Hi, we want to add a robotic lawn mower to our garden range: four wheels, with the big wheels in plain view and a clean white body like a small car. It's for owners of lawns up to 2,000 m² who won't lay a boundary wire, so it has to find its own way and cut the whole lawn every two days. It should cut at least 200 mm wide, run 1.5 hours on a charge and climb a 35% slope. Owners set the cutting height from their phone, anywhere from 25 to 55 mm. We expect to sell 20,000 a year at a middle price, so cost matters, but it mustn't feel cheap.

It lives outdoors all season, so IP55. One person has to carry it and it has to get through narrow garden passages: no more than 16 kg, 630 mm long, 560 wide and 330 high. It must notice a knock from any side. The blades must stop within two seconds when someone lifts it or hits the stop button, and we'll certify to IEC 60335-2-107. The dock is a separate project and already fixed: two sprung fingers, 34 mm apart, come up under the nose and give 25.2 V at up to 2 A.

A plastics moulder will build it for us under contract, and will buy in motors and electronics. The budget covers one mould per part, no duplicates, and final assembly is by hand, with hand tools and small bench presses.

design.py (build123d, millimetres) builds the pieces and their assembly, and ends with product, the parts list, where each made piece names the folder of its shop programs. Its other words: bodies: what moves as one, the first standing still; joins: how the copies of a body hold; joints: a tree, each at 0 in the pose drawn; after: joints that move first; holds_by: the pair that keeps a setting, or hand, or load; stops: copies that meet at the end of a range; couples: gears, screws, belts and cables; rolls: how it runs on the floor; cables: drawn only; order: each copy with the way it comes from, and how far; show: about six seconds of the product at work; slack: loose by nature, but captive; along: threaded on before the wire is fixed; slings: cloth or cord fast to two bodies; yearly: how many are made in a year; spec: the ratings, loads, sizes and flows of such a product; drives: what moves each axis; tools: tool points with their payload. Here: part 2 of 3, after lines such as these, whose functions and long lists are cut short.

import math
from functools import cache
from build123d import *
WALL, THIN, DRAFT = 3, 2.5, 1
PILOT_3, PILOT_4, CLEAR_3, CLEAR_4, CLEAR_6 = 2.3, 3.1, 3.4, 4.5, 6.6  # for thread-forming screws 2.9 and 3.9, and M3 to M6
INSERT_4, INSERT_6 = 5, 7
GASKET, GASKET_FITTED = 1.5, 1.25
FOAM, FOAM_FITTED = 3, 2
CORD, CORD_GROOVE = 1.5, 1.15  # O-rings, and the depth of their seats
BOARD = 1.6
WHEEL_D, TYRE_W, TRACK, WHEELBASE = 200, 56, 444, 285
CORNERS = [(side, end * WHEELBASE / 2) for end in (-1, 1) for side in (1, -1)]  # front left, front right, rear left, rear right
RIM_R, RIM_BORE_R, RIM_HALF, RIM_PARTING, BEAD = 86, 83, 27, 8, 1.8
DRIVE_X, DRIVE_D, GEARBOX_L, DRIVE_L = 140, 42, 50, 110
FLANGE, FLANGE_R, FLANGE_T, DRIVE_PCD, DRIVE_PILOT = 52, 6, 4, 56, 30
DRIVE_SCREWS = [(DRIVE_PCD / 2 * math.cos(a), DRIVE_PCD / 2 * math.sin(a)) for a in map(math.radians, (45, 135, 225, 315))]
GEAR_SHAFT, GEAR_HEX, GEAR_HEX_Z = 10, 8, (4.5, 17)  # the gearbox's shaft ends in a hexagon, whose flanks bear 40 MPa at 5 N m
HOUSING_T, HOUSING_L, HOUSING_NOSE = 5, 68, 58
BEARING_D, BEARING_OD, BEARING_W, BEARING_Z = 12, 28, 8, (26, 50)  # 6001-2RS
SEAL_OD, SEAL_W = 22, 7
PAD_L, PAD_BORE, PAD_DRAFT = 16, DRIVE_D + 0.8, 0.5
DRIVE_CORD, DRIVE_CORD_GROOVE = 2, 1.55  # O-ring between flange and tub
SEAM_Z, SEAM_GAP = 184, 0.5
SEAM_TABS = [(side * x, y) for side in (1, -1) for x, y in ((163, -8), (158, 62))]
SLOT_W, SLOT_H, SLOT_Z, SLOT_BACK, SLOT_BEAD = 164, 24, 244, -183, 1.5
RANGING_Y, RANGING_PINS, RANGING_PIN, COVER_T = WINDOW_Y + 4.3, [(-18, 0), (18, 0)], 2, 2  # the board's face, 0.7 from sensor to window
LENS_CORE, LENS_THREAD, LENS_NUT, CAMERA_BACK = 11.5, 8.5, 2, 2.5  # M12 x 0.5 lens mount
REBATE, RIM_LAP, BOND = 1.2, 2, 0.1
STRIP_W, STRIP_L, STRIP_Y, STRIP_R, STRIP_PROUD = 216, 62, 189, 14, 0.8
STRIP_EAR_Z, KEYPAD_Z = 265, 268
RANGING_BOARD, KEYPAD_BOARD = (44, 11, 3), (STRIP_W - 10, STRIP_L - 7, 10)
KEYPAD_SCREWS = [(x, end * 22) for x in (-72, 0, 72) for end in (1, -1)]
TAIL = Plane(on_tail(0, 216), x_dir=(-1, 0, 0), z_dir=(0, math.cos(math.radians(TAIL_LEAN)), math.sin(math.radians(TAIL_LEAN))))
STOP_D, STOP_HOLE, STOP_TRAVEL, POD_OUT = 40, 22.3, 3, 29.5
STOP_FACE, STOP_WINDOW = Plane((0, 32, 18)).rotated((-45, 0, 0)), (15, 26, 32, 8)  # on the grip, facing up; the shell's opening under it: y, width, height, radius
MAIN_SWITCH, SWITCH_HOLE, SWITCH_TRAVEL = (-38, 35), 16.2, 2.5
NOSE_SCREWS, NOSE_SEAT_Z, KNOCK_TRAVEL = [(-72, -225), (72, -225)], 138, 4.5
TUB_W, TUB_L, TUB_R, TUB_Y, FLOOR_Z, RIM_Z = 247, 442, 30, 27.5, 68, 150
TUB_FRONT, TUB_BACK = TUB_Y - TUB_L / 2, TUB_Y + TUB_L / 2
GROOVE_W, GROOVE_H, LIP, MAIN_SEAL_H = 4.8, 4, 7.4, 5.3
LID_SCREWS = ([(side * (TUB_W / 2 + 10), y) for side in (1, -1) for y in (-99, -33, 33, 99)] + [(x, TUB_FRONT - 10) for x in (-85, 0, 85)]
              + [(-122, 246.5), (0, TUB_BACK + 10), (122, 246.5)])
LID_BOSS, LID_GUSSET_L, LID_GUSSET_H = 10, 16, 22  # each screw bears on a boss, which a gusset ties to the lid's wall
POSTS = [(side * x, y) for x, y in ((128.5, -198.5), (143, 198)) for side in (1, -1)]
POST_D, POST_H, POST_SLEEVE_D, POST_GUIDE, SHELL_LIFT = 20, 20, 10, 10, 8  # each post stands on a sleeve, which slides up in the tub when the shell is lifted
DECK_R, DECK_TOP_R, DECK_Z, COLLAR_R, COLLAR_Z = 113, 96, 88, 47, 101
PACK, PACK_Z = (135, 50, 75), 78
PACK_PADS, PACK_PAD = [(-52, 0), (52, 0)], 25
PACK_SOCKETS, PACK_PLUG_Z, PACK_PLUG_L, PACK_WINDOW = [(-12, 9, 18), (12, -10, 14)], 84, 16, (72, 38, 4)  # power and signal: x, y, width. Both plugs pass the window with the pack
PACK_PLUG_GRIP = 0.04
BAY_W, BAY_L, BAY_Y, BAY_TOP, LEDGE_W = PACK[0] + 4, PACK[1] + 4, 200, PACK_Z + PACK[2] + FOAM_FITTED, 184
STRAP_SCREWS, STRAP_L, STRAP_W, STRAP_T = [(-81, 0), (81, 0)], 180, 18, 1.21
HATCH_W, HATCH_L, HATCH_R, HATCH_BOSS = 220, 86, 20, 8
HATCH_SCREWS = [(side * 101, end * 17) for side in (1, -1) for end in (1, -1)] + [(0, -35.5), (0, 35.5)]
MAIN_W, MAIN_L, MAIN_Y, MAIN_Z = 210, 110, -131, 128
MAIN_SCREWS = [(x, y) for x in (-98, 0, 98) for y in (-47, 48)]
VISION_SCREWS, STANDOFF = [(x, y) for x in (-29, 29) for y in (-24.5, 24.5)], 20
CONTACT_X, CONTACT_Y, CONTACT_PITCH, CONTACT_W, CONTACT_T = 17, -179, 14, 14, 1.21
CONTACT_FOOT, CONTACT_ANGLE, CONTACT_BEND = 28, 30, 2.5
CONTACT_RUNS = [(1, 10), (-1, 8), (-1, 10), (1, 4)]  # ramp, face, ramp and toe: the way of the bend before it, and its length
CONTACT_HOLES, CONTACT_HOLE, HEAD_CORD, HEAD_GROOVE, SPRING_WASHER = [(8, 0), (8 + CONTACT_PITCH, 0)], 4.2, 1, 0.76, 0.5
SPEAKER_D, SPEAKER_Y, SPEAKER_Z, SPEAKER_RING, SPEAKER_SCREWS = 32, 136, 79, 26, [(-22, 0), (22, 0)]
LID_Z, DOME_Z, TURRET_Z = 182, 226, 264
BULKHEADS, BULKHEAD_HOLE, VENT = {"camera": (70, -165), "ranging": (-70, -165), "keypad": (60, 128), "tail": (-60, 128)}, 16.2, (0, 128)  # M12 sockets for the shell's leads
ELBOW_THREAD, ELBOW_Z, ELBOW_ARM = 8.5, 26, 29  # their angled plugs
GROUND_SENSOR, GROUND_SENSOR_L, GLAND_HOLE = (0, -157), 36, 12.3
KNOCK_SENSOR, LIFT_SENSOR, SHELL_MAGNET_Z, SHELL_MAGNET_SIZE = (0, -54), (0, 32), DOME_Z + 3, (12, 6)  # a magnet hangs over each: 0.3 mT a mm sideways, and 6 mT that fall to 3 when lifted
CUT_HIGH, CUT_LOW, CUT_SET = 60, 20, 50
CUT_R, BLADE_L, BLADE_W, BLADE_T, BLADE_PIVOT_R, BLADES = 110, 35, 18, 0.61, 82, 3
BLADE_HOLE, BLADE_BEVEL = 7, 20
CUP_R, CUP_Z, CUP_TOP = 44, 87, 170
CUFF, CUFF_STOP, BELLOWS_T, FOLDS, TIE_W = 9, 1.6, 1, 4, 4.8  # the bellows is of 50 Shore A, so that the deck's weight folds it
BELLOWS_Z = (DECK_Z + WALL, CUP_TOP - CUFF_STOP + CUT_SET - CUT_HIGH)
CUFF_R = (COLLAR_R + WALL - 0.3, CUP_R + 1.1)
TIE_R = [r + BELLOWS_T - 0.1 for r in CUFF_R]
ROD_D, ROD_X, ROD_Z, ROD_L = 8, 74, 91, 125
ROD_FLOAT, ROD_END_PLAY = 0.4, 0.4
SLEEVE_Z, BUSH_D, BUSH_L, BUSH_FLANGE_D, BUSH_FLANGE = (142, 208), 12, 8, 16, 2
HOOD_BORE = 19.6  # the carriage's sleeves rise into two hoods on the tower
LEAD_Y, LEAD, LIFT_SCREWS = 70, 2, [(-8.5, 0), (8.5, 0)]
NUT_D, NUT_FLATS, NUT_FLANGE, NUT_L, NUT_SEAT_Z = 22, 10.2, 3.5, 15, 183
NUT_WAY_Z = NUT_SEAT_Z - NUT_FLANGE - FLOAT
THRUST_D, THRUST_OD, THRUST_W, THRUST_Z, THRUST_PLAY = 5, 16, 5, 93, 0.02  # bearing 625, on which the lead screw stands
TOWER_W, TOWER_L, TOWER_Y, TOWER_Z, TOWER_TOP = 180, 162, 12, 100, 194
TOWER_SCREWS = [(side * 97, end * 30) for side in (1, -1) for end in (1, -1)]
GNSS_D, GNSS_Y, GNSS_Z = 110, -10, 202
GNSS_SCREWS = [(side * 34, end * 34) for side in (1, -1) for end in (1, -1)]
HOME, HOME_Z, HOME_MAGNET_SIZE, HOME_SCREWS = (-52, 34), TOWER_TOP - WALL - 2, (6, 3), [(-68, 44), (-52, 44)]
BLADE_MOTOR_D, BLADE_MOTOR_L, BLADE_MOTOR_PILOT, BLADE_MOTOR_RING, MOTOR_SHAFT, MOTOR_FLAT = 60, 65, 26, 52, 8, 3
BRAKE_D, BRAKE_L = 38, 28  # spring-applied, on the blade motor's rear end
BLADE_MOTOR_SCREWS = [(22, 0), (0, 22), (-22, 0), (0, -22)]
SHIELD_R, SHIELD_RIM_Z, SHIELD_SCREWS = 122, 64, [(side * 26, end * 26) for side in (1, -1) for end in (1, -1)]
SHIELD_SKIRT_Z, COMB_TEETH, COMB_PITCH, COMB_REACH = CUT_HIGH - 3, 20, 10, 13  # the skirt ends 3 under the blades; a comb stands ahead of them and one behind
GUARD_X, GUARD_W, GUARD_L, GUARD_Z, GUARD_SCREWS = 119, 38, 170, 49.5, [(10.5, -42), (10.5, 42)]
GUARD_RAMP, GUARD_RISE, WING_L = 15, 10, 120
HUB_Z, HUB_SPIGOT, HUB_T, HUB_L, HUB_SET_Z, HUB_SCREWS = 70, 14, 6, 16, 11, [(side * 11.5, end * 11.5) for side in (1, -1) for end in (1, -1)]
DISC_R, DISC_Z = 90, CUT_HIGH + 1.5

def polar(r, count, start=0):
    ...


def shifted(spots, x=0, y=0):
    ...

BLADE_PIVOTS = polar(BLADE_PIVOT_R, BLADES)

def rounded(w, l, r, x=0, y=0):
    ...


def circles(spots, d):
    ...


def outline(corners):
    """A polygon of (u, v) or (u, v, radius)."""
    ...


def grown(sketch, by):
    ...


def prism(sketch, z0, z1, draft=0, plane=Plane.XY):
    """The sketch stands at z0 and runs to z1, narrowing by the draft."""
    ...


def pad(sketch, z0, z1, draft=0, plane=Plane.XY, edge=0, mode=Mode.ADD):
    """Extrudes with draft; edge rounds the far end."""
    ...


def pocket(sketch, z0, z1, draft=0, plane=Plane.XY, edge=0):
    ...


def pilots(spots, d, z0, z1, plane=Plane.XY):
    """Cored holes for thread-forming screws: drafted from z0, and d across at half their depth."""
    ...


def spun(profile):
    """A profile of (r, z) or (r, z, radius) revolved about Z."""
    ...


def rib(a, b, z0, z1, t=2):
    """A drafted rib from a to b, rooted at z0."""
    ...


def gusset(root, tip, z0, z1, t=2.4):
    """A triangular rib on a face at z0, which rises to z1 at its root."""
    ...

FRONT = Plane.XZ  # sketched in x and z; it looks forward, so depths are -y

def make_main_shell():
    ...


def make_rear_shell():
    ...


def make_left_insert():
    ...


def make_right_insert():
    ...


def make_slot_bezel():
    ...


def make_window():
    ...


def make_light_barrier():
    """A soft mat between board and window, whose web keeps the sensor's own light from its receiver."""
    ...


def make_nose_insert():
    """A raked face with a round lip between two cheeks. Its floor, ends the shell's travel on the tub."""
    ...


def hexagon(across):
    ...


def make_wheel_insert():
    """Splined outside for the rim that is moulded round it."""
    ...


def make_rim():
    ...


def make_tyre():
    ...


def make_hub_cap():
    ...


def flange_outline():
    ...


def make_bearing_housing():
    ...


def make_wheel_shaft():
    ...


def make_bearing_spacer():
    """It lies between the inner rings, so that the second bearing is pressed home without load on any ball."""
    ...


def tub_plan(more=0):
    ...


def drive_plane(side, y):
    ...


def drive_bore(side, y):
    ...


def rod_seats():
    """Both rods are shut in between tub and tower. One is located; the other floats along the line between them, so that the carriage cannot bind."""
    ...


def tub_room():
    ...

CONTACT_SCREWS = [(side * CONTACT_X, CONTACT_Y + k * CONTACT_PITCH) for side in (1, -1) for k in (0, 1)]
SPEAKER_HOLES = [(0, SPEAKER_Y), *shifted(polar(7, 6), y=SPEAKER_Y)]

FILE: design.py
def make_tub():
    floor, deck, rim = FLOOR_Z + WALL, DECK_Z + WALL, RIM_Z - GROOVE_H - WALL
    pad_z, mains = -FLANGE_T, shifted(MAIN_SCREWS, y=MAIN_Y)
    with BuildPart() as tub:
        pad(tub_plan(), RIM_Z, FLOOR_Z, DRAFT, edge=5)
        add(Solid.make_loft([tub_plan(more).wire().moved(Pos(0, 0, z)) for more, z in ((-1, rim - 0.6), (LIP - 0.15, rim), (LIP, RIM_Z))], True))
        pad(circles(LID_SCREWS, 9), RIM_Z, RIM_Z - 16, DRAFT)
        for x, y in POSTS:  # ears for the shell's posts
            root = Vector(math.copysign(TUB_W / 2 - TUB_R, x), max(y, TUB_FRONT + TUB_R))
            way = (Vector(x, y) - root).normalized()
            ear = Plane((x, y, 0), x_dir=way, z_dir=(0, 0, 1))
            pad(rounded(27, 23, 9, -2.5), RIM_Z, RIM_Z - WALL, DRAFT, ear)
            for across in (-8.5, 8.5):
                gusset(*[tuple(ear.from_local_coords((u, across)))[:2] for u in (-22, 0)], RIM_Z - 1, RIM_Z - 32)
        pad(circles(POSTS, POST_SLEEVE_D + 6.4), RIM_Z, RIM_Z - POST_GUIDE, DRAFT)
        for side, y in CORNERS:  # pads for the drives
            pad(circles([(0, 0)], DRIVE_D + 9), pad_z - PAD_L, pad_z, DRAFT, drive_plane(side, y))
            pad(circles(DRIVE_SCREWS, 8.8), pad_z - PAD_L, pad_z, DRAFT, drive_plane(side, y))
        add(tub_room(), mode=Mode.SUBTRACT)
        for end in (-1, 1):  # ribs on the floor and beside the drives
            for side in (1, -1):
                for y in (WHEELBASE / 2 - 31, WHEELBASE / 2 + 31)[:1 if end > 0 else 2]:
                    gusset((side * 120.8, end * y), (side * 100, end * y), floor - 1, RIM_Z - 8)
                for x in (45, 75):
                    rib((side * x, end * 96), (side * x, -190.5 if end < 0 else 171), floor - 1, floor + 5)
        add(spun([(0, FLOOR_Z + 1), (DECK_R + 3, FLOOR_Z + 1), (DECK_TOP_R + 1.4, deck, 6), (COLLAR_R + WALL, deck), (COLLAR_R + WALL - 0.2, COLLAR_Z), (0, COLLAR_Z)]))
        pad(circles([(-ROD_X, 0), (ROD_X, 0)], 15), deck - 1, SLEEVE_Z[0] - BUSH_FLANGE - (CUT_HIGH - CUT_LOW), DRAFT)  # the lower end stops
        pad(circles([(0, LEAD_Y)], THRUST_OD + 2 * WALL), deck - 1, THRUST_Z + THRUST_W, DRAFT)
        pad(circles(TOWER_SCREWS, 9), FLOOR_Z + 6, TOWER_Z, DRAFT)
        pad(circles(mains, 11), floor - 1, MAIN_Z, 2)
        pad(rounded(BAY_W + 2 * WALL, BAY_L + 2 * WALL, 7, y=BAY_Y), FLOOR_Z, BAY_TOP + WALL, DRAFT, edge=4)
        pad(rounded(LEDGE_W + 2 * WALL, BAY_L + 2 * WALL - 4, 7, y=BAY_Y), FLOOR_Z, PACK_Z + WALL, DRAFT)
        pad(circles(shifted(STRAP_SCREWS, y=BAY_Y), 11), PACK_Z, PACK_Z + 12, DRAFT)
        pad(circles(shifted(HATCH_SCREWS, y=BAY_Y), 11), FLOOR_Z, FLOOR_Z + 12, DRAFT)
        pad(circles([(0, SPEAKER_Y)], SPEAKER_D), floor - 1, SPEAKER_Z, DRAFT)
        pad(circles(shifted(SPEAKER_SCREWS, y=SPEAKER_Y), 7), floor - 1, SPEAKER_Z, DRAFT)
        add(spun([(0, FLOOR_Z), (DECK_R, FLOOR_Z), (DECK_TOP_R, DECK_Z, 3), (COLLAR_R + 0.3, DECK_Z), (COLLAR_R, COLLAR_Z), (0, COLLAR_Z)]), mode=Mode.SUBTRACT)
        pocket(rounded(BAY_W, BAY_L, 4, y=BAY_Y), FLOOR_Z, BAY_TOP, DRAFT, edge=1)
        pocket(rounded(LEDGE_W, BAY_L - 4, 4, y=BAY_Y), FLOOR_Z, PACK_Z, DRAFT)
        pocket(rounded(*PACK_WINDOW, y=BAY_Y), BAY_TOP, BAY_TOP + WALL)
        pocket(circles(shifted(STRAP_SCREWS, y=BAY_Y), INSERT_4), PACK_Z, PACK_Z + 9.5)
        pocket(circles(shifted(HATCH_SCREWS, y=BAY_Y), INSERT_4), FLOOR_Z, FLOOR_Z + 9.5)
        pocket(circles(mains, 7), FLOOR_Z, MAIN_Z - 12, 2)
        pilots(mains, PILOT_3, MAIN_Z, MAIN_Z - 9.5)
        pilots(TOWER_SCREWS, PILOT_4, TOWER_Z, TOWER_Z - 14)
        pocket(rod_seats(), TOWER_Z, ROD_Z)
        seat, top = THRUST_OD / 2 + 0.1, THRUST_Z + THRUST_W  # the ledge bears the outer ring only
        add(spun([(0, deck), (seat - 1.6, deck), (seat - 1.6, THRUST_Z), (seat, THRUST_Z), (seat, top - 0.6), (seat + 0.6, top), (0, top)]).moved(Pos(0, LEAD_Y)), mode=Mode.SUBTRACT)
        pocket(circles([GROUND_SENSOR], GLAND_HOLE), FLOOR_Z, floor)
        pocket(circles([(0, SPEAKER_Y)], SPEAKER_RING), SPEAKER_Z, floor, DRAFT)
        pocket(circles([(0, SPEAKER_Y)], SPEAKER_RING + 2 * CORD + 0.4), SPEAKER_Z, SPEAKER_Z - CORD_GROOVE)
        pilots(shifted(SPEAKER_SCREWS, y=SPEAKER_Y), PILOT_3, SPEAKER_Z, SPEAKER_Z - 8.8)
        pocket(circles(SPEAKER_HOLES, 3), FLOOR_Z, floor)
        pocket(circles(CONTACT_SCREWS, CONTACT_HOLE), FLOOR_Z, floor)
        pocket(circles(CONTACT_SCREWS, 7.8), FLOOR_Z, FLOOR_Z + CORD_GROOVE)
        with BuildPart(mode=Mode.SUBTRACT):  # groove for the seal
            pad(tub_plan(GROOVE_W), RIM_Z, RIM_Z - GROOVE_H, DRAFT)
            pocket(tub_plan(0.1), RIM_Z - GROOVE_H, RIM_Z, DRAFT)
        pilots(LID_SCREWS, PILOT_4, RIM_Z, RIM_Z - 14)
        pocket(circles(POSTS, POST_SLEEVE_D + 0.55), RIM_Z, RIM_Z - POST_GUIDE, 0.5)
        for side, y in CORNERS:
            add(drive_bore(side, y), mode=Mode.SUBTRACT)
            pocket(circles([(0, 0)], DRIVE_D + 2.7 * DRIVE_CORD), pad_z, pad_z - DRIVE_CORD_GROOVE, plane=drive_plane(side, y))
            pilots(DRIVE_SCREWS, PILOT_4, pad_z, pad_z - 14, plane=drive_plane(side, y))
    return tub.part


def make_main_seal():
    with BuildPart() as seal:
        with BuildSketch():
            add(tub_plan(GROOVE_W - 0.9))
            add(tub_plan(0.9), mode=Mode.SUBTRACT)
        extrude(amount=MAIN_SEAL_H)
        fillet(seal.edges().filter_by(Plane.XY), 1.1)
    return seal.part


def make_lid():
    tiers = [((TUB_W - 7, TUB_L - 7, TUB_R - 3.5, TUB_Y), RIM_Z, LID_Z, 8), ((198, 190, 18, 8), LID_Z - 4, DOME_Z, 7), ((72, 46, 16, LEAD_Y), DOME_Z - 4, TURRET_Z, 7)]
    with BuildPart() as lid:
        pad(tub_plan(LIP), RIM_Z, RIM_Z + WALL, DRAFT)
        pad(circles(LID_SCREWS, 10), RIM_Z, RIM_Z + LID_BOSS, DRAFT)
        for x, y in LID_SCREWS:
            straight = Vector(math.copysign(min(abs(x), TUB_W / 2 - TUB_R), x), min(max(y, TUB_FRONT + TUB_R), TUB_BACK - TUB_R))
            root = Vector(x, y) + (straight - Vector(x, y)).normalized() * LID_GUSSET_L
            gusset((root.X, root.Y), (x, y), RIM_Z + 1, RIM_Z + LID_GUSSET_H, 1.8)
        pad(tub_plan(-WALL - 0.4), RIM_Z, RIM_Z - 2.5, DRAFT)  # spigot
        for (w, l, r, y), z0, z1, edge in tiers:
            pad(rounded(w, l, r, y=y), z0, z1, 2, edge=edge)
        for side in (1, -1):
            for x in (30, 92):
                rib((side * x, 98), (side * x, 232), LID_Z - 1, LID_Z + 4, 1.8)
            rib((side * 30, -84), (side * 30, -176), LID_Z - 1, LID_Z + 4, 1.8)
        for (w, l, r, y), z0, z1, edge in tiers:
            pocket(rounded(w - 2 * THIN + 0.2, l - 2 * THIN + 0.2, r - THIN, y=y), z0 - THIN, z1 - THIN, 2, edge=edge - THIN)
        pocket(circles(LID_SCREWS, CLEAR_4), RIM_Z + LID_BOSS, RIM_Z, 0.5)
        pocket(circles(BULKHEADS.values(), BULKHEAD_HOLE), LID_Z - THIN, LID_Z)
        pocket(circles([VENT], GLAND_HOLE), LID_Z - THIN, LID_Z)
    return lid.part


def hatch_outline():
    return rounded(HATCH_W, HATCH_L, HATCH_R)


def make_battery_hatch():
    """z = 0 is its sealing face."""
    with BuildPart() as hatch:
        pad(hatch_outline(), 0, -WALL, DRAFT)
        pad(circles(HATCH_SCREWS, HATCH_BOSS), 0, FOAM_FITTED, DRAFT)  # the screws draw these against the tub, and set the gasket's squeeze
        pad(rounded(LEDGE_W - 2, BAY_L - 6, 4), 0, 5, 2)  # locates it in the bay
        pocket(rounded(LEDGE_W - 6.3, BAY_L - 10.3, 2), 5, 0, 2)
        for x in (-54, -18, 18, 54):
            rib((x, -BAY_L / 2 + 4), (x, BAY_L / 2 - 4), -1, 4.6)
        pocket(circles(HATCH_SCREWS, CLEAR_4), FOAM_FITTED, -WALL)
    return hatch.part


def make_hatch_gasket():
    with BuildPart() as gasket:
        pad(hatch_outline(), 0, FOAM)
        pocket(rounded(LEDGE_W, BAY_L, 4), 0, FOAM)
        pocket(circles(HATCH_SCREWS, HATCH_BOSS + 0.4), 0, FOAM)
    return gasket.part


def make_battery_strap():
    with BuildPart() as strap:
        pad(rounded(STRAP_L, STRAP_W, 4), 0, STRAP_T)
        pocket(circles(STRAP_SCREWS, CLEAR_4), 0, STRAP_T)
    return strap.part


def make_charging_contact():
    """A stiff skid for the dock's sprung finger: its foot runs along x from 0, and its toe bears on the tub. z points away from the tub."""
    radius = CONTACT_BEND + CONTACT_T / 2
    with BuildPart() as contact:
        with BuildSketch(Plane.XZ):
            with BuildLine():
                run = Line((0, CONTACT_T / 2), (CONTACT_FOOT, CONTACT_T / 2))
                for way, length in CONTACT_RUNS:
                    bend = JernArc(run @ 1, run % 1, radius, way * CONTACT_ANGLE)
                    run = Line(bend @ 1, bend @ 1 + (bend % 1) * length)
            trace(line_width=CONTACT_T)
        extrude(amount=CONTACT_W / 2, both=True)
        pocket(circles(CONTACT_HOLES, CONTACT_HOLE), 0, CONTACT_T)
    return contact.part


# ---------------------------------------------------------------- cutter and lift
def tower_windows():
    return prism(outline([(-66, TOWER_Z - 1), (66, TOWER_Z - 1), (56, TOWER_TOP - 8, 14), (-56, TOWER_TOP - 8, 14)]), -120, 120, plane=FRONT)


def make_lift_tower():
    under, rods = TOWER_TOP - WALL, [(-ROD_X, 0), (ROD_X, 0)]
    stop, rod_end = SLEEVE_Z[1] + BUSH_FLANGE, ROD_Z + ROD_L + ROD_END_PLAY
    with BuildPart() as tower:
        pad(rounded(TOWER_W, TOWER_L, 14, y=TOWER_Y), TOWER_Z, TOWER_TOP, DRAFT, edge=5)
        for x, y in TOWER_SCREWS:
            side = math.copysign(1, x)
            pad(rounded(16, 18, 3, x - 2 * side, y), TOWER_Z, TOWER_Z + WALL, DRAFT)
            for across in (-6.5, 6.5):
                gusset((x - 9.5 * side, y + across), (x + 3 * side, y + across), TOWER_Z + 1, TOWER_Z + 40)
        pocket(rounded(TOWER_W - 2 * WALL, TOWER_L - 2 * WALL, 14 - WALL, y=TOWER_Y), TOWER_Z, under, DRAFT, edge=2)
        add(tower_windows(), mode=Mode.SUBTRACT)
        pad(circles(rods, HOOD_BORE + 2 * THIN), under + 1, stop + WALL, DRAFT, edge=3)
        pad(circles(rods, 14.5), stop + 1, rod_end + THIN, DRAFT, edge=2)
        pocket(circles(rods, HOOD_BORE), under - 1, stop, DRAFT, edge=1)  # the hoods' roofs are the upper end stops
        pad(circles(shifted(GNSS_SCREWS, y=GNSS_Y), 7), under + 1, GNSS_Z, DRAFT)
        pad(circles(HOME_SCREWS, 7), under + 1, under - 7.5, DRAFT)
        rib((HOOD_BORE / 2 + 1 - ROD_X, 0), (ROD_X - HOOD_BORE / 2 - 1, 0), under + 1, under - 3)
        pocket(rod_seats(), stop, rod_end)
        pilots(shifted(GNSS_SCREWS, y=GNSS_Y), PILOT_3, GNSS_Z, GNSS_Z - 9)
        pilots(HOME_SCREWS, PILOT_3, TOWER_TOP, TOWER_TOP - 8.5)
        pocket(circles([(0, LEAD_Y)], 9.2), under, TOWER_TOP)
        pocket(circles(shifted(LIFT_SCREWS, y=LEAD_Y), CLEAR_3), under, TOWER_TOP)
        pocket(circles(TOWER_SCREWS, CLEAR_4), TOWER_Z, TOWER_Z + WALL)
    return tower.part


def carriage_outline():
    return outline([(-ROD_X - 14, -2, 12), (-32, -CUP_R - 8, 30), (32, -CUP_R - 8, 30), (ROD_X + 14, -2, 12), (16, LEAD_Y + 15, 14), (-16, LEAD_Y + 15, 14)])


def nut_way():
    """The channel in which the nut slides without turning, up to the seat that rests on it."""
    return prism(rounded(NUT_D + 1.6, NUT_FLATS + 1.4, 0, y=LEAD_Y), NUT_WAY_Z, NUT_SEAT_Z, 0.5)


def make_motor_cup():
    floor, top, rods = CUP_Z + WALL, CUP_TOP + WALL, [(-ROD_X, 0), (ROD_X, 0)]
    with BuildPart() as cup:
        pad(carriage_outline(), CUP_TOP, top + 4, DRAFT)
        pocket(grown(carriage_outline(), -2.3), top + 4, top, DRAFT)
        add(spun([(0, CUP_Z), (CUP_R, CUP_Z, 4), (CUP_R + 1.4, CUP_TOP + 1), (0, CUP_TOP + 1)]))
        pad(circles([(0, 0)], 2 * TIE_R[1]), CUP_TOP, CUP_TOP - CUFF_STOP)  # the bellows butts on this collar, and its tie seats on it
        add(spun([(0, floor), (CUP_R - WALL, floor, 1), (CUP_R + 1.4 - WALL, top, 2), (CUP_R + 2, top), (CUP_R + 2, top + 1), (0, top + 1)]), mode=Mode.SUBTRACT)
        for end in SLEEVE_Z:
            pad(circles(rods, BUSH_D + 5.4), CUP_TOP, end, 0.6)
        pad(circles([HOME], 10), CUP_TOP + 1, HOME_Z, DRAFT)
        pad(rounded(NUT_D + 7, NUT_FLATS + 7, 3, y=LEAD_Y), CUP_TOP + 1, NUT_SEAT_Z + WALL, DRAFT)
        pad(rounded(NUT_D + 7.4, NUT_FLATS + 3, 1, y=LEAD_Y + 2), CUP_TOP + 1, NUT_WAY_Z, 0.5)  # open toward the bellows
        add(nut_way(), mode=Mode.SUBTRACT)
        pad(circles(SHIELD_SCREWS, 9.6), floor - 1, floor + 12, DRAFT)
        for end, way in zip(SLEEVE_Z, (1, -1)):
            pocket(circles(rods, BUSH_D - 0.3), end, CUP_TOP, 0.6)
            pocket(circles(rods, BUSH_D + BOND), end, end + way * (BUSH_L - BUSH_FLANGE + 0.3))
        pocket(circles([HOME], HOME_MAGNET_SIZE[0] + BOND), HOME_Z, HOME_Z - HOME_MAGNET_SIZE[1])
        pocket(circles([HOME], 5), CUP_TOP, HOME_Z - 5, DRAFT)
        pilots(SHIELD_SCREWS, PILOT_4, CUP_Z, floor + 9)
        pocket(circles([(0, 0)], BLADE_MOTOR_PILOT + 0.2), CUP_Z, floor)
        pocket(circles(BLADE_MOTOR_SCREWS, CLEAR_4), CUP_Z, floor)
        add(spun([(BLADE_MOTOR_RING / 2 - 0.2, floor - CORD_GROOVE), (BLADE_MOTOR_RING / 2 + 1.9, floor - CORD_GROOVE), (BLADE_MOTOR_RING / 2 + 1.9, floor),
                  (BLADE_MOTOR_RING / 2 - 0.2, floor)]), mode=Mode.SUBTRACT)
        pocket(circles([(0, LEAD_Y)], 9), NUT_SEAT_Z, NUT_SEAT_Z + WALL)
    return cup.part


def bellows_line(out=0):
    """The bore of the bellows at the set height, moved outward by out."""
    low, high = BELLOWS_Z[0] + CUFF + 2, BELLOWS_Z[1] - CUFF - 1
    folds = [((59 if k % 2 else 49.5) + out * 2, low + (high - low) * k / (2 * FOLDS), 1 + out * (1 if k % 2 else -0.3)) for k in range(1, 2 * FOLDS)]
    return [(CUFF_R[0] + out, BELLOWS_Z[0]), (CUFF_R[0] + out, low - out / 2), *folds, (CUFF_R[1] + out, high + out / 2), (CUFF_R[1] + out, BELLOWS_Z[1])]


def make_bellows():
    with BuildPart() as bellows:
        add(spun(bellows_line() + bellows_line(BELLOWS_T)[::-1]))
    return bellows.part


def comb_tooth(x):
    """A fin under the skirt, ramped at its outer end so that it lifts the deck over a hump."""
    inner, outer = math.sqrt((SHIELD_R - THIN + 0.6) ** 2 - (abs(x) - THIN / 2) ** 2), math.sqrt(SHIELD_R ** 2 - x ** 2) + COMB_REACH
    levels = ((inner, outer, THIN + 0.1, DISC_Z), (inner + 0.05, outer - 0.05, THIN + 0.05, DISC_Z - 2), (inner + 0.3, outer - COMB_REACH + 3, THIN - 0.2, GUARD_Z))
    return Solid.make_loft([rounded(t, end - start, 0, x, (start + end) / 2).wire().moved(Pos(0, 0, z)) for start, end, t, z in levels], True)


def make_shield():
    ears, top = [(side * (GUARD_X + x), y) for side in (1, -1) for x, y in GUARD_SCREWS], SHIELD_RIM_Z + THIN
    with BuildPart() as shield:
        add(spun([(28, CUP_Z), (DECK_TOP_R - 3, CUP_Z, 6), (DECK_R - 1, top, 4), (SHIELD_R, top, 3), (SHIELD_R + 0.1, DISC_Z), (SHIELD_R, SHIELD_SKIRT_Z),
                  (SHIELD_R - THIN + 0.2, SHIELD_SKIRT_Z), (SHIELD_R - THIN, SHIELD_RIM_Z), (DECK_R - 2.1, SHIELD_RIM_Z, 6), (DECK_TOP_R - 4.1, CUP_Z - THIN, 4), (28, CUP_Z - THIN)]))
        with BuildPart():  # wings for the side guards
            pad(rounded(2 * GUARD_X + GUARD_W, WING_L, 12), DISC_Z, SHIELD_RIM_Z, DRAFT)
            pad(circles(ears, 9), DISC_Z, DISC_Z + 11, DRAFT)
            pocket(circles([(0, 0)], 2 * SHIELD_R - THIN), DISC_Z, top + 1)
        comb = [comb_tooth((k - (COMB_TEETH - 1) / 2) * COMB_PITCH) for k in range(COMB_TEETH)]
        with PolarLocations(0, 2):
            add(comb)
        for a, b in zip(polar(46, 12, 15), polar(DECK_TOP_R - 1, 12, 15)):
            rib(a, b, CUP_Z - 1, CUP_Z - 6)
        pilots(ears, PILOT_4, DISC_Z + 11, DISC_Z)
        pocket(circles(SHIELD_SCREWS, CLEAR_4), CUP_Z - THIN, CUP_Z)
    return shield.part


def under_sole(lift=0):
    """All that lies under the side guard's sole, which turns up at both ends like a sled's."""
    flat, z, rise = GUARD_L / 2 - GUARD_RAMP - lift * 0.3, GUARD_Z + lift, 3 * GUARD_RISE
    return prism(outline([(-flat - 3 * GUARD_RAMP, z + rise), (-flat, z), (flat, z), (flat + 3 * GUARD_RAMP, z + rise), (flat + 3 * GUARD_RAMP, 0), (-flat - 3 * GUARD_RAMP, 0)]),
                 -2 * GUARD_W, 2 * GUARD_W, plane=Plane.YZ)


def make_side_guard():
    """x runs outward from its middle."""
    top = GUARD_Z + THIN
    with BuildPart() as guard:
        pad(rounded(GUARD_W, GUARD_L, 8), GUARD_Z, DISC_Z + WALL, DRAFT)
        add(under_sole(THIN), mode=Mode.INTERSECT)
        rib((GUARD_W / 2 - 1.5, GUARD_RAMP - 5 - GUARD_L / 2), (GUARD_W / 2 - 1.5, GUARD_L / 2 - GUARD_RAMP + 5), top - 1, DISC_Z, 2.4)
        add(under_sole(), mode=Mode.SUBTRACT)
        pad(circles(GUARD_SCREWS, 13.6), top - 1, DISC_Z, DRAFT)
        for x, y, length in ((-10, 0, 44), (-10, -45, 32), (-10, 45, 32), (5, 0, 58)):
            pocket(rounded(7, length, 3, x, y), GUARD_Z, top)
        pocket(circles(GUARD_SCREWS, 9), GUARD_Z, DISC_Z - THIN, DRAFT)
        pocket(circles(GUARD_SCREWS, CLEAR_4), DISC_Z - THIN, DISC_Z)
    return guard.part


def hub_body():
    """z = 0 is the face that the disc bears on."""
    return spun([(0, -THIN), (HUB_SPIGOT / 2 - 0.1, -THIN), (HUB_SPIGOT / 2, 0), (22, 0), (21.7, HUB_T, 1), (10.3, HUB_T, 1), (9.9, HUB_L, 1), (0, HUB_L)])


def make_disc_hub():
    bore = MOTOR_SHAFT / 2
    with BuildPart() as hub:
        add(hub_body())
        add(spun([(0, -THIN), (bore, -THIN), (bore, HUB_L - 0.4), (bore + 0.4, HUB_L), (0, HUB_L)]), mode=Mode.SUBTRACT)
        pocket(circles(HUB_SCREWS, 4), 0, HUB_T)  # M4
        pocket(circles([(0, HUB_SET_Z)], 4), 0, 12, plane=Plane.YZ)  # M4 set screw
    return hub.part


def make_cutting_disc():
    top = [(HUB_SPIGOT / 2 + 0.1, HUB_Z), (26, HUB_Z, 6), (38, HUB_Z + 6, 6), (56, HUB_Z + 6, 8), (73, DISC_Z + THIN, 6), (DISC_R, DISC_Z + THIN)]
    with BuildPart() as disc:
        add(spun(top + [(r, z - THIN, *blend) for r, z, *blend in top[::-1]]))
        pad(circles(BLADE_PIVOTS, 11), DISC_Z + 1, DISC_Z + 11, DRAFT)
        pocket(circles(BLADE_PIVOTS, INSERT_4), DISC_Z, DISC_Z + 9)
        pocket(circles(HUB_SCREWS, CLEAR_4), HUB_Z - THIN, HUB_Z)
    return disc.part


BLADE_ENDS = (CUT_R - BLADE_PIVOT_R - BLADE_L, CUT_R - BLADE_PIVOT_R)


def make_blade():
    """The pivot is the origin; both long edges are ground."""
    run = BLADE_T / math.tan(math.radians(BLADE_BEVEL))
    with BuildPart() as blade:
        pad(outline([(-BLADE_W / 2, 0), (BLADE_W / 2, 0), (BLADE_W / 2 - run, BLADE_T), (run - BLADE_W / 2, BLADE_T)]), *BLADE_ENDS, plane=Plane.YZ)
        pocket(circles([(0, 0)], BLADE_HOLE), 0, BLADE_T)
    return blade.part


# ---------------------------------------------------------------- circuit boards
def bare_board(sketch, holes, d=3.2):
    with BuildPart() as board:
        pad(sketch, 0, BOARD)
        pocket(circles(holes, d), 0, BOARD)
    return board.part


def make_main_board():
    return bare_board(rounded(MAIN_W, MAIN_L, 6), MAIN_SCREWS + VISION_SCREWS)


def make_positioning_board():
    return bare_board(circles([(0, 0)], GNSS_D), GNSS_SCREWS)


def make_keypad_board():
    return bare_board(rounded(*KEYPAD_BOARD), KEYPAD_SCREWS)


def make_ranging_board():
    return bare_board(rounded(*RANGING_BOARD), RANGING_PINS, RANGING_PIN + 0.2)


# ---------------------------------------------------------------- bought parts
def turned(*profile):
    with BuildPart() as part:
        add(spun(profile))
    return part.part


def ring(bore, d, z0, z1, edge=0):
    return turned(*[(r, z, edge) for r, z in ((bore / 2, z0), (d / 2, z0), (d / 2, z1), (bore / 2, z1))])


def make_guide_rod():
    r = ROD_D / 2
    return turned((0, 0), (r - 0.5, 0), (r, 0.8), (r, ROD_L - 0.8), (r - 0.5, ROD_L), (0, ROD_L))


def screw(d, length, head, high, key, point=0):
    """A button or pan head screw; point is the length of a thread-forming tip."""
    tip = (0.1 * d, -length) if point else (0.39 * d, -length)
    with BuildPart() as part:
        add(spun([(0, -length), tip, (d / 2, -length + (point or 0.12 * d)), (d / 2, 0), (head / 2, 0), (head / 2, high * (0.55 if point else 0.2)), (head * 0.3, high), (0, high)]))
        pocket(hexagon(key), high, high * 0.35)
    return part.part


def tapping(d, length):
    return screw(d, length, *{2.9: (5.5, 2.4, 2), 3.9: (7.4, 3.2, 3)}[d], point=0.8 * d)


def button(d, length):
    return screw(d, length, *{3: (5.7, 1.65, 2), 4: (7.6, 2.2, 2.5), 6: (10.5, 3.3, 4)}[d])


def set_screw(length):
    with BuildPart() as part:
        add(spun([(0, -length), (1.5, -length), (2, 0.5 - length), (2, 0), (0, 0)]))
        pocket(hexagon(2), 0, -1.5)
    return part.part


def nut(d, across, high):
    with BuildPart() as part:
        pad(hexagon(across), 0, high)
        pocket(circles([(0, 0)], d), 0, high)
    return part.part


def o_ring(bore, cord=CORD):
    return Solid.make_torus((bore + cord) / 2, cord / 2)


def magnet(d, high):
    return turned((0, 0), (d / 2, 0), (d / 2, high), (0, high))


def make_guide_bush():
    """z = 0 is the underside of its flange."""
    bore, end = ROD_D / 2 + 0.02, BUSH_FLANGE - BUSH_L
    return turned((bore, end), (BUSH_D / 2, end), (BUSH_D / 2, 0), (BUSH_FLANGE_D / 2, 0), (BUSH_FLANGE_D / 2, BUSH_FLANGE), (bore, BUSH_FLANGE))


def make_pack_pad():
    with BuildPart() as foam:
        pad(rounded(PACK_PAD, PACK_PAD, 2), 0, FOAM)
    return foam.part


def make_gearbox_shaft():
    (start, end), r = GEAR_HEX_Z, GEAR_SHAFT / 2
    with BuildPart() as shaft:
        pad(hexagon(GEAR_HEX), start, end)
        add(spun([(0, start), (r, start), (r, end - 1.4), (r - 1.4, end), (0, end)]), mode=Mode.INTERSECT)
        pad(circles([(0, 0)], GEAR_SHAFT), -6, start)
    return shaft.part


def make_gearbox():
    with BuildPart() as gearbox:
        pad(flange_outline(), -FLANGE_T, 0)
        add(spun([(0, -GEARBOX_L), (DRIVE_D / 2, -GEARBOX_L, 0.6), (DRIVE_D / 2, -1), (DRIVE_PILOT / 2, -1), (DRIVE_PILOT / 2, 3.5), (DRIVE_PILOT / 2 - 0.5, 4), (0, 4)]))
        pocket(circles(DRIVE_SCREWS, CLEAR_4), -FLANGE_T, 0)
        pocket(circles([(0, 0)], GEAR_SHAFT + 0.1), -6.1, 4)
    return gearbox.part


def make_wheel_motor():
    r = DRIVE_D / 2
    return turned((0, -DRIVE_L), (r - 0.5, -DRIVE_L, 2), (r - 0.5, 14 - DRIVE_L), (r, 14 - DRIVE_L), (r, -GEARBOX_L, 0.6), (0, -GEARBOX_L))


def make_blade_motor():
    """z = 0 is its front face; the shaft points to +z."""
    r = BLADE_MOTOR_D / 2
    with BuildPart() as motor:
        add(spun([(0, -BLADE_MOTOR_L - BRAKE_L), (BRAKE_D / 2, -BLADE_MOTOR_L - BRAKE_L, 1), (BRAKE_D / 2, -BLADE_MOTOR_L), (r, -BLADE_MOTOR_L, 3), (r, 12 - BLADE_MOTOR_L), (r - 0.6, 12 - BLADE_MOTOR_L), (r - 0.6, -12), (r, -12), (r, 0),
                  (BLADE_MOTOR_PILOT / 2, 0), (BLADE_MOTOR_PILOT / 2, 2), (0, 2)]))
        pocket(circles(BLADE_MOTOR_SCREWS, 4), 0, -9)
        pocket(circles([(0, 0)], MOTOR_SHAFT + 0.1), -6.1, 2)
    return motor.part


BLADE_SHAFT_L = CUP_Z + WALL - HUB_Z + THIN


def make_blade_shaft():
    r = MOTOR_SHAFT / 2
    with BuildPart() as shaft:
        add(spun([(0, -6), (r, -6), (r, BLADE_SHAFT_L - 0.5), (r - 0.5, BLADE_SHAFT_L), (0, BLADE_SHAFT_L)]))
        pocket(rounded(2, MOTOR_SHAFT, 0, MOTOR_FLAT + 1), 5, BLADE_SHAFT_L)
        pocket(circles([(0, 0)], 4), BLADE_SHAFT_L, BLADE_SHAFT_L - 10)
    return shaft.part


LIFT_MOTOR_L, LEAD_L = 60, TOWER_TOP - THRUST_Z - THRUST_W


def make_lift_motor():
    with BuildPart() as motor:
        add(spun([(0, 0), (12.5, 0), (12.5, 23), (12.2, 23), (12.2, 52), (11, 52), (11, LIFT_MOTOR_L, 1), (0, LIFT_MOTOR_L)]))
        pad(circles([(0, 0)], 9), 0, -2.5)
        pocket(circles(LIFT_SCREWS, 3), 0, 5)
        pocket(circles([(0, 0)], 4.1), -2.5, 6.1)
    return motor.part

def make_lead_screw():
    """Its shoulder stands on the thrust bearing; its upper end slides in the gear motor's output, which so bears torque only."""
    journal, end = (THRUST_D - THRUST_PLAY) / 2, -LEAD_L - THRUST_W
    return turned((0, end), (journal - 0.4, end), (journal, end + 0.4), (journal, -LEAD_L), (3.4, -LEAD_L), (4, 0.6 - LEAD_L), (4, -3), (2, -3), (2, 5), (0, 5))


def make_lead_nut():
    """z = 0 is the top of its flange."""
    with BuildPart() as part:
        add(spun([(4, -NUT_L), (NUT_FLATS / 2 - 0.1, -NUT_L), (NUT_FLATS / 2 - 0.1, -NUT_FLANGE), (NUT_D / 2, -NUT_FLANGE), (NUT_D / 2, 0), (4, 0)]))
        pad(rounded(NUT_D + 1, NUT_FLATS, 0), -NUT_L, 0, mode=Mode.INTERSECT)
    return part.part


def make_shaft_circlip():
    with BuildPart() as clip:
        with BuildSketch():
            with Locations((0, 0.36)):
                Circle(7.2)
            with Locations((0, -6.2)):
                RectangleRounded(10, 5, 1.5)
            Circle(9.05, mode=Mode.INTERSECT)
            Circle(5.75, mode=Mode.SUBTRACT)
            Rectangle(3.3, 12, align=(Align.CENTER, Align.MAX), mode=Mode.SUBTRACT)
            with Locations((-3.35, -6.5), (3.35, -6.5)):
                Circle(0.85, mode=Mode.SUBTRACT)
        extrude(amount=1)
    return clip.part


def make_bore_circlip():
    with BuildPart() as clip:
        with BuildSketch():
            Circle(14.7)
            with Locations((0, -0.58)):
                Circle(12.4, mode=Mode.SUBTRACT)
            with Locations((-4.7, -11.3), (4.7, -11.3)):
                Circle(2.2)
                Circle(1, mode=Mode.SUBTRACT)
            Rectangle(5.4, 16, align=(Align.CENTER, Align.MAX), mode=Mode.SUBTRACT)
        extrude(amount=1.2)
    return clip.part


def make_lip_seal():
    """The air side lies on z = 0."""
    return turned((10.6, 0), (11, 0.7), (11, 6.3), (10.6, SEAL_W), (9.6, SEAL_W), (9.6, 2), (8.1, 2), (7.8, 3), (8.9, 4.6), (8.5, 6.2), (7.6, 6.6), (5.95, 5), (7.4, 2),
                  (7.4, 1.3), (5.95, 0.7), (5.95, 0.3), (7.5, 0))


def make_battery():
    with BuildPart() as pack:
        pad(rounded(*PACK[:2], 5), 0, PACK[2], edge=2)
        for x, y, w in PACK_SOCKETS:
            pad(rounded(12, w, 1, x, y), PACK[2], PACK_PLUG_Z + 6)
            pocket(rounded(w - 6, 6, 1), 0, -8, plane=pack_socket(x, y))
    return pack.part


def pack_socket(x, y):
    """The mouth of a socket on the pack, which faces the pack's middle."""
    return Plane((x - math.copysign(6, x), y, PACK_PLUG_Z), x_dir=(0, 1, 0), z_dir=(-x, 0, 0))


def make_pack_plug(w):
    with BuildPart() as plug_body:
        pad(rounded(w - 6 + PACK_PLUG_GRIP, 6 + PACK_PLUG_GRIP, 1), 0, -7)
        pad(rounded(w - 3, 9, 2), 0, PACK_PLUG_L, edge=1)
    return plug_body.part


def make_vision_computer():
    with BuildPart() as module:
        pad(rounded(85, 56, 3), 0, BOARD)
        pad(rounded(44, 40, 1), BOARD, BOARD + 4)
        with BuildSketch(Plane.XY.offset(BOARD + 4)):
            with GridLocations(4.7, 0, 10, 1):
                Rectangle(1.4, 40)
        extrude(amount=9)
        for side in (1, -1):
            pad(rounded(6, 18, 0, side * 38), BOARD, BOARD + 6)
        pocket(circles(VISION_SCREWS, 3.2), 0, BOARD)
    return module.part


BARREL_L = CAMERA_BACK + LENS_THREAD - 0.5


def make_camera():
    """z = 0 is the shoulder behind its M12 x 0.5 lens barrel."""
    with BuildPart() as camera:
        pad(rounded(24, 24, 4), 0, -20, edge=1.5)
        add(spun([(0, 0), (6, 0), (6, BARREL_L), (4.4, BARREL_L), (3.4, BARREL_L - 1), (0, BARREL_L)]))
    return camera.part


def make_bulkhead():
    """M12 panel socket (IEC 61076-2-101); z = 0 is the seat of its flange."""
    return turned((0, -19), (3.5, -19), (3.5, -15), (8, -15), (8, 0), (10, 0), (10, 4, 0.4), (6, 4), (6, -5), (0, -5))


def make_elbow():
    """Angled M12 plug; z = 0 is the end of its thread, and its lead leaves along +y. Its threaded ring turns on it."""
    with BuildPart() as elbow:
        add(spun([(0, 0), (5.6, 0), (6, 0.4), (6, ELBOW_THREAD), (10, ELBOW_THREAD), (10, 14), (9.5, 14), (9.5, ELBOW_Z + 9.5, 7), (0, ELBOW_Z + 9.5)]))
        pad(circles([(0, ELBOW_Z)], 17.4), 0, -ELBOW_ARM, plane=FRONT, edge=1.5)
    return elbow.part


def make_ground_sensor():
    """z = 0 is the seat of its head, and it listens toward +z."""
    with BuildPart() as sensor:
        add(spun([(0, -GROUND_SENSOR_L), (5.4, -GROUND_SENSOR_L), (6, 0.6 - GROUND_SENSOR_L), (6, 3), (5, 4), (0, 4)]))
        add(nut(12, 15, 3))
    return sensor.part


def make_vent():
    with BuildPart() as vent:
        add(spun([(3, -8), (6, -8), (6, 3), (7.5, 3), (7.5, 7, 2), (0, 7), (0, 5), (3, 5)]))
        add(nut(12, 17, 3))
    return vent.part


def make_speaker():
    """Its membrane looks down from z = 0."""
    with BuildPart() as speaker:
        add(spun([(0, 1.5), (12, 0.5), (12, 0), (SPEAKER_D / 2, 0), (SPEAKER_D / 2, 1.5), (13, 1.5), (7, 3), (7, 5), (0, 5)]))
        pad(Sketch([rounded(12, 7, 3, x - math.copysign(2.5, x)).face() for x, _ in SPEAKER_SCREWS]), 0, 1.5)
        pocket(circles(SPEAKER_SCREWS, 3.2), 0, 1.5)
    return speaker.part


def make_home_switch():
    with BuildPart() as switch:
        pad(rounded(23, 14, 1, y=-3.5), 0, 2)
        pad(rounded(23, 6, 1, y=-7.5), 2, 6)
        pocket(circles([(-8, 0), (8, 0)], 3.2), 0, 2)
    return switch.part


def make_stop_body():
    """z = 0 is the panel's face."""
    return turned((0, -34), (9, -34), (9, -24), (11, -24), (11, 0), (13.5, 0), (13.5, 2), (6.1, 2), (6.1, -8), (0, -8))


def make_stop_cap():
    return turned((0, -5), (6, -5), (6, 2 + STOP_TRAVEL), (STOP_D / 2, 2 + STOP_TRAVEL), (STOP_D / 2, 8.5, 2), (10, 10.4, 20), (0, 10.8))


def make_main_switch():
    """z = 0 is the panel's face."""
    with BuildPart() as switch:
        add(spun([(0, -26), (7, -26), (7, -15), (8, -15), (8, 0), (9, 0), (9, 1.2), (8.2, 2), (6.1, 2), (6.1, -0.6 - SWITCH_TRAVEL), (0, -0.6 - SWITCH_TRAVEL)]))
        pad(Sketch([rounded(0.5, 2.8, 0, x).face() for x in (-4, 0, 4)]), -26, -33)
    return switch.part


def make_contact_screw():
    """A pan head screw with a groove for an O-ring under its head."""
    with BuildPart() as part:
        add(spun([(0, -14), (1.55, -14), (2, -13.5), (2, HEAD_GROOVE), (3.3, HEAD_GROOVE), (3.3, 0), (4, 0), (4, 1.6), (2.4, 3.1), (0, 3.1)]))
        pocket(hexagon(2.5), 3.1, 1.4)
    return part.part


def make_blade_screw():
    """z = 0 is the end of its shoulder."""
    with BuildPart() as part:
        add(spun([(0, -7), (1.6, -7), (2, -6.5), (2, 0), (3, 0), (3, 1.5), (5, 1.5), (5, 3.8, 1), (0, 3.8)]))
        pocket(hexagon(3), 3.8, 1.8)
    return part.part


def make_cable_tie(r):
    with BuildPart() as tie:
        add(ring(2 * r, 2 * r + 2.4, 0, TIE_W))
        pad(rounded(8, 4.5, 1, y=-r - 2.3), -2, TIE_W)
    return tie.part


def make_ring_terminal(stud):
    with BuildPart() as terminal:
        pad(circles([(0, 0)], 8), 0, 0.8)
        pad(rounded(4, 8, 0, y=6), 0, 0.8)
        pad(circles([(0, 2.2)], 4.4), -8, -17, plane=FRONT)
        pocket(circles([(0, 0)], stud + 0.3), 0, 0.8)
    return terminal.part


# ---------------------------------------------------------------- assembly
def on(spots, z, frame=Location()):
    """Places that face up."""
    return [frame * Pos(x, y, z) for x, y in spots]


def under(spots, z, frame=Location()):
    """Places that face down."""
    return [frame * Location((x, y, z), (180, 0, 0)) for x, y in spots]


def put(places, piece):
    return [place * piece for place in places]


def radial(r, z):
    return Plane((r, 0, z), z_dir=(1, 0, 0)).location


MIDDLE = [(0, 0)]
DRIVES = [drive_plane(side, y).location for side, y in CORNERS]
WHEELS = [drive * Pos(0, 0, TRACK / 2 - DRIVE_X) for drive in DRIVES]
CUTTER, BAY, MAIN, SPEAKER = Pos(0, 0, CUT_SET - CUT_HIGH), Pos(0, BAY_Y, 0), Pos(0, MAIN_Y, MAIN_Z), Pos(0, SPEAKER_Y, SPEAKER_Z)
GNSS, KEYPAD, LIFT = Pos(0, GNSS_Y, GNSS_Z), Pos(0, STRIP_Y, KEYPAD_Z - BOARD), Pos(0, LEAD_Y, TOWER_TOP)
RANGING, COVER = (Plane((0, y, SLOT_Z), x_dir=(1, 0, 0), z_dir=(0, -1, 0)).location for y in (RANGING_Y + BOARD, SLOT_BACK))
GUARDS = [CUTTER * Rot(0, 0, turn) * Pos(GUARD_X, 0, 0) for turn in (0, 180)]
RODS, SPINDLE = [(ROD_X, 0), (-ROD_X, 0)], CUTTER * Location((0, 0, CUP_Z + WALL), (180, 0, 0))
TERMINAL_Z = FLOOR_Z + WALL + SPRING_WASHER + 3.2  # between two nuts
HATCH_Z, STOP, SWITCH = FLOOR_Z - FOAM_FITTED, TAIL.location * STOP_FACE.location, TAIL.location * Pos(*MAIN_SWITCH, THIN)
BULKHEAD_Z, SLEEVE_END = LID_Z + GASKET_FITTED, RIM_Z - POST_GUIDE - SHELL_LIFT
BULKHEAD = {name: Pos(*spot, BULKHEAD_Z) for name, spot in BULKHEADS.items()}
ELBOW = {name: place * Pos(0, 0, 4 - ELBOW_THREAD) for name, place in BULKHEAD.items()}
PACK_PLUGS = [BAY * Pos(0, 0, PACK_Z) * pack_socket(x, y).location for x, y, _ in PACK_SOCKETS]


def each(frames, z=0, spots=MIDDLE, facing=on):
    return [place for frame in frames for place in facing(spots, z, frame)]


if __name__ == "__main__":
    t3, t4_13, t4_16, t4_22 = tapping(2.9, 9.5), tapping(3.9, 13), tapping(3.9, 16), tapping(3.9, 22)
    m3_6, m4_8, m4_12 = button(3, 6), button(4, 8), button(4, 12)
    insert_4, insert_6 = ring(4, INSERT_4, -8, 0), ring(6, INSERT_6, -10, 0)
    bearings = [place for drive in DRIVES for z in BEARING_Z for place in on(MIDDLE, z, drive)]
    posts, bulkhead, elbow = under(POSTS, RIM_Z + POST_H), make_bulkhead(), make_elbow()
    assembly = Compound(children=[
        make_tub(),  # Tub-1
        make_lid(),  # Lid-1
        Pos(0, 0, RIM_Z - GROOVE_H) * make_main_seal(),  # Main seal-1
        *put(on(LID_SCREWS, RIM_Z + LID_BOSS), t4_22),  # Lid screw
        *put(on([VENT], LID_Z) + under([GROUND_SENSOR], FLOOR_Z), ring(11.8, 16, 0, GASKET)),  # Gland seal
        Pos(*VENT, LID_Z + GASKET_FITTED) * make_vent(),  # Pressure vent-1
        Location((*GROUND_SENSOR, FLOOR_Z - GASKET_FITTED), (180, 0, 0)) * make_ground_sensor(),  # Ground sensor-1
        *put(under([VENT], LID_Z - THIN) + on([GROUND_SENSOR], FLOOR_Z + WALL), nut(12, 17, 3)),  # Gland nut
        *put(on(BULKHEADS.values(), LID_Z), ring(15.8, 20, 0, GASKET)),  # Socket seal
        BULKHEAD["camera"] * bulkhead,  # Camera socket-1
        BULKHEAD["ranging"] * bulkhead,  # Ranging socket-1
        BULKHEAD["keypad"] * bulkhead,  # Keypad socket-1
        BULKHEAD["tail"] * bulkhead,  # Tail socket-1
        *put(under(BULKHEADS.values(), LID_Z - THIN), nut(16, 19, 3)),  # Socket nut
        ELBOW["camera"] * elbow,  # Camera plug-1
        ELBOW["ranging"] * elbow,  # Ranging plug-1
        ELBOW["keypad"] * elbow,  # Keypad plug-1
        ELBOW["tail"] * elbow,  # Tail plug-1
        SPEAKER * Pos(0, 0, -CORD_GROOVE / 2) * o_ring(SPEAKER_RING),  # Speaker seal-1
        SPEAKER * make_speaker(),  # Speaker-1
        *put(on(SPEAKER_SCREWS, 1.5, SPEAKER), t3),  # Speaker screw
        *put([Plane((side * CONTACT_X, CONTACT_Y - CONTACT_HOLES[0][0], FLOOR_Z), x_dir=(0, 1, 0), z_dir=(0, 0, -1)).location for side in (1, -1)], make_charging_contact()),  # Charging contact
        *put(on(CONTACT_SCREWS, FLOOR_Z + CORD_GROOVE / 2), o_ring(3.5)),  # Contact seal
        *put(under(CONTACT_SCREWS, FLOOR_Z - CONTACT_T), make_contact_screw()),  # Contact screw
        *put(on(CONTACT_SCREWS, FLOOR_Z - CONTACT_T - HEAD_GROOVE / 2), o_ring(4, HEAD_CORD)),  # Head seal
        *put(on(CONTACT_SCREWS, FLOOR_Z + WALL), ring(4.3, 9, 0, SPRING_WASHER)),  # Contact washer
        *put(on(CONTACT_SCREWS[1::2], TERMINAL_Z), make_ring_terminal(4)),  # Ring terminal
        *put(on(CONTACT_SCREWS, FLOOR_Z + WALL + SPRING_WASHER) + on(CONTACT_SCREWS[1::2], TERMINAL_Z + 0.8), nut(4, 7, 3.2)),  # Contact nut
        BAY * Pos(0, 0, PACK_Z) * make_battery(),  # Battery pack-1
        PACK_PLUGS[0] * make_pack_plug(PACK_SOCKETS[0][2]),  # Pack plug-1
        PACK_PLUGS[1] * make_pack_plug(PACK_SOCKETS[1][2]),  # Pack signal plug-1
        *put(on(PACK_PADS, PACK_Z + PACK[2], BAY), make_pack_pad()),  # Pack pad
        BAY * Pos(0, 0, PACK_Z - STRAP_T) * make_battery_strap(),  # Battery strap-1
        *put(under(STRAP_SCREWS, PACK_Z, BAY) + under(HATCH_SCREWS, FLOOR_Z, BAY), insert_4),  # Bay insert
        *put(under(STRAP_SCREWS, PACK_Z - STRAP_T, BAY), m4_8),  # Strap screw
        BAY * Pos(0, 0, HATCH_Z) * make_hatch_gasket(),  # Hatch gasket-1
        BAY * Pos(0, 0, HATCH_Z) * make_battery_hatch(),  # Battery hatch-1
        *put(under(HATCH_SCREWS, HATCH_Z - WALL, BAY), m4_12),  # Hatch screw
        MAIN * make_main_board(),  # Main board-1
        *put(on(MAIN_SCREWS, BOARD, MAIN) + on(GNSS_SCREWS, BOARD, GNSS), t3),  # Board screw
        *put(on(VISION_SCREWS, BOARD, MAIN), nut(3, 5.5, STANDOFF)),  # Standoff
        MAIN * Pos(0, 0, BOARD + STANDOFF) * make_vision_computer(),  # Vision computer-1
        *put(under(VISION_SCREWS, 0, MAIN) + on(VISION_SCREWS, 2 * BOARD + STANDOFF, MAIN), m3_6),  # Standoff screw
        GNSS * make_positioning_board(),  # Positioning board-1
        GNSS * Pos(0, 0, BOARD) * turned((0, 0), (25, 0), (25, 7), (19, 7), (19, 12), (0, 12)),  # Antenna-1

        *put(each(DRIVES, -FLANGE_T - DRIVE_CORD_GROOVE / 2), o_ring(DRIVE_D, DRIVE_CORD)),  # Drive seal
        *put(DRIVES, make_wheel_motor()),  # Wheel motor
        *put(DRIVES, make_gearbox()),  # Wheel gearbox
        *put(DRIVES, make_gearbox_shaft()),  # Gearbox shaft
        *put(each(DRIVES, CORD_GROOVE / 2), o_ring(DRIVE_PILOT)),  # Housing seal
        *put(DRIVES, make_bearing_housing()),  # Bearing housing
        *put(bearings, ring(17.7, BEARING_OD, 0, BEARING_W, 0.45)),  # Bearing outer ring
        *put(bearings, ring(BEARING_D, 17.1, 0, BEARING_W, 0.45)),  # Bearing inner ring
        *put(each(DRIVES, BEARING_Z[0] + BEARING_W), make_bearing_spacer()),  # Bearing spacer
        *put(each(DRIVES, BEARING_Z[0] - 1.25), make_bore_circlip()),  # Bore circlip
        *put(DRIVES, make_wheel_shaft()),  # Wheel shaft
        *put(each(DRIVES, BEARING_Z[1] + BEARING_W + 0.05), make_shaft_circlip()),  # Shaft circlip
        *put(each(DRIVES, HOUSING_L, facing=under), make_lip_seal()),  # Lip seal
        *put(each(DRIVES, HOUSING_T, DRIVE_SCREWS), t4_22),  # Drive screw
        *put(WHEELS, make_rim()),  # Rim
        *put(WHEELS, make_wheel_insert()),  # Wheel insert
        *put(WHEELS, make_tyre()),  # Tyre
        *put(each(WHEELS, RIM_PARTING), ring(6.4, 17, 0, 3)),  # Wheel washer
        *put(each(WHEELS, RIM_PARTING + 3), button(6, 16)),  # Wheel screw
        *put(WHEELS, make_hub_cap()),  # Hub cap

        *put(on(RODS, ROD_Z), make_guide_rod()),  # Guide rod
        make_lift_tower(),  # Lift tower-1
        *put(on(TOWER_SCREWS, TOWER_Z + WALL), t4_13),  # Tower screw
        LIFT * make_lift_motor(),  # Lift motor-1
        LIFT * make_lead_screw(),  # Lead screw-1
        Pos(0, LEAD_Y, THRUST_Z) * ring(9.1, THRUST_OD, 0, THRUST_W, 0.3),  # Thrust outer ring-1
        Pos(0, LEAD_Y, THRUST_Z) * ring(THRUST_D, 8.5, 0, THRUST_W, 0.3),  # Thrust inner ring-1
        *put(under(LIFT_SCREWS, -WALL, LIFT), m3_6),  # Lift motor screw
        Pos(HOME_SCREWS[0][0] + 8, HOME_SCREWS[0][1], TOWER_TOP) * make_home_switch(),  # Home switch-1
        *put(on(HOME_SCREWS, TOWER_TOP + 2), t3),  # Home screw
        make_bellows(),  # Bellows-1
        Pos(0, 0, BELLOWS_Z[0] + 2.5) * make_cable_tie(TIE_R[0]),  # Lower tie-1
        CUTTER * Pos(0, 0, CUP_TOP - TIE_W) * make_cable_tie(TIE_R[1]),  # Upper tie-1
        CUTTER * make_motor_cup(),  # Motor cup-1
        *put(on(RODS, SLEEVE_Z[1], CUTTER) + under(RODS, SLEEVE_Z[0], CUTTER), make_guide_bush()),  # Guide bush
        CUTTER * Pos(0, LEAD_Y, NUT_SEAT_Z) * make_lead_nut(),  # Lead nut-1
        CUTTER * Pos(*HOME, HOME_Z - HOME_MAGNET_SIZE[1]) * magnet(*HOME_MAGNET_SIZE),  # Home magnet-1
        CUTTER * Pos(0, 0, CUP_Z + WALL - CORD_GROOVE / 2) * o_ring(BLADE_MOTOR_RING),  # Blade motor seal-1
        SPINDLE * make_blade_motor(),  # Blade motor-1
        SPINDLE * make_blade_shaft(),  # Blade motor shaft-1
        *put(under(BLADE_MOTOR_SCREWS, CUP_Z, CUTTER), button(4, 10)),  # Blade motor screw
        CUTTER * make_shield(),  # Shield-1
        *put(under(SHIELD_SCREWS, CUP_Z - THIN, CUTTER), t4_13),  # Shield screw
        *put(GUARDS, make_side_guard()),  # Side guard
        *put(each(GUARDS, DISC_Z - THIN, GUARD_SCREWS, under), t4_13),  # Guard screw
        CUTTER * Pos(0, 0, HUB_Z) * make_disc_hub(),  # Disc hub-1
        CUTTER * radial(MOTOR_FLAT + 6, HUB_Z + HUB_SET_Z) * set_screw(6),  # Hub set screw-1
        CUTTER * Pos(0, 0, HUB_Z - THIN) * ring(4.3, 12, -1, 0),  # Hub washer-1
        *put(under(MIDDLE, HUB_Z - THIN - 1, CUTTER) + under(HUB_SCREWS, HUB_Z - THIN, CUTTER), m4_8),  # Hub screw
        CUTTER * make_cutting_disc(),  # Cutting disc-1
        *put(under(BLADE_PIVOTS, DISC_Z, CUTTER), insert_4),  # Blade insert
        *put([CUTTER * Rot(0, 0, 360 * k / BLADES) * Pos(BLADE_PIVOT_R, 0, CUT_HIGH) for k in range(BLADES)], make_blade()),  # Blade
        *put(under(BLADE_PIVOTS, DISC_Z, CUTTER), make_blade_screw()),  # Blade screw

        make_main_shell(),  # Main shell-1
        make_rear_shell(),  # Rear shell-1
        Pos(*KNOCK_SENSOR, SHELL_MAGNET_Z) * magnet(*SHELL_MAGNET_SIZE),  # Knock magnet-1
        Pos(*LIFT_SENSOR, SHELL_MAGNET_Z) * magnet(*SHELL_MAGNET_SIZE),  # Lift magnet-1
        make_nose_insert(),  # Nose insert-1
        *put(under(NOSE_SCREWS, NOSE_SEAT_Z), insert_6),  # Nose boss insert
        *put(under(NOSE_SCREWS, NOSE_SEAT_Z - THIN), ring(6.4, 12, 0, 1.6)),  # Nose washer
        *put(under(NOSE_SCREWS, NOSE_SEAT_Z - THIN - 1.6), button(6, 12)),  # Nose screw
        *put(under(SEAM_TABS, SEAM_Z - SEAM_GAP - WALL), t4_13),  # Seam screw
        make_left_insert(),  # Left insert-1
        make_right_insert(),  # Right insert-1
        make_slot_bezel(),  # Slot bezel-1
        make_window(),  # Window-1
        make_light_barrier(),  # Light barrier-1
        RANGING * make_ranging_board(),  # Ranging board-1
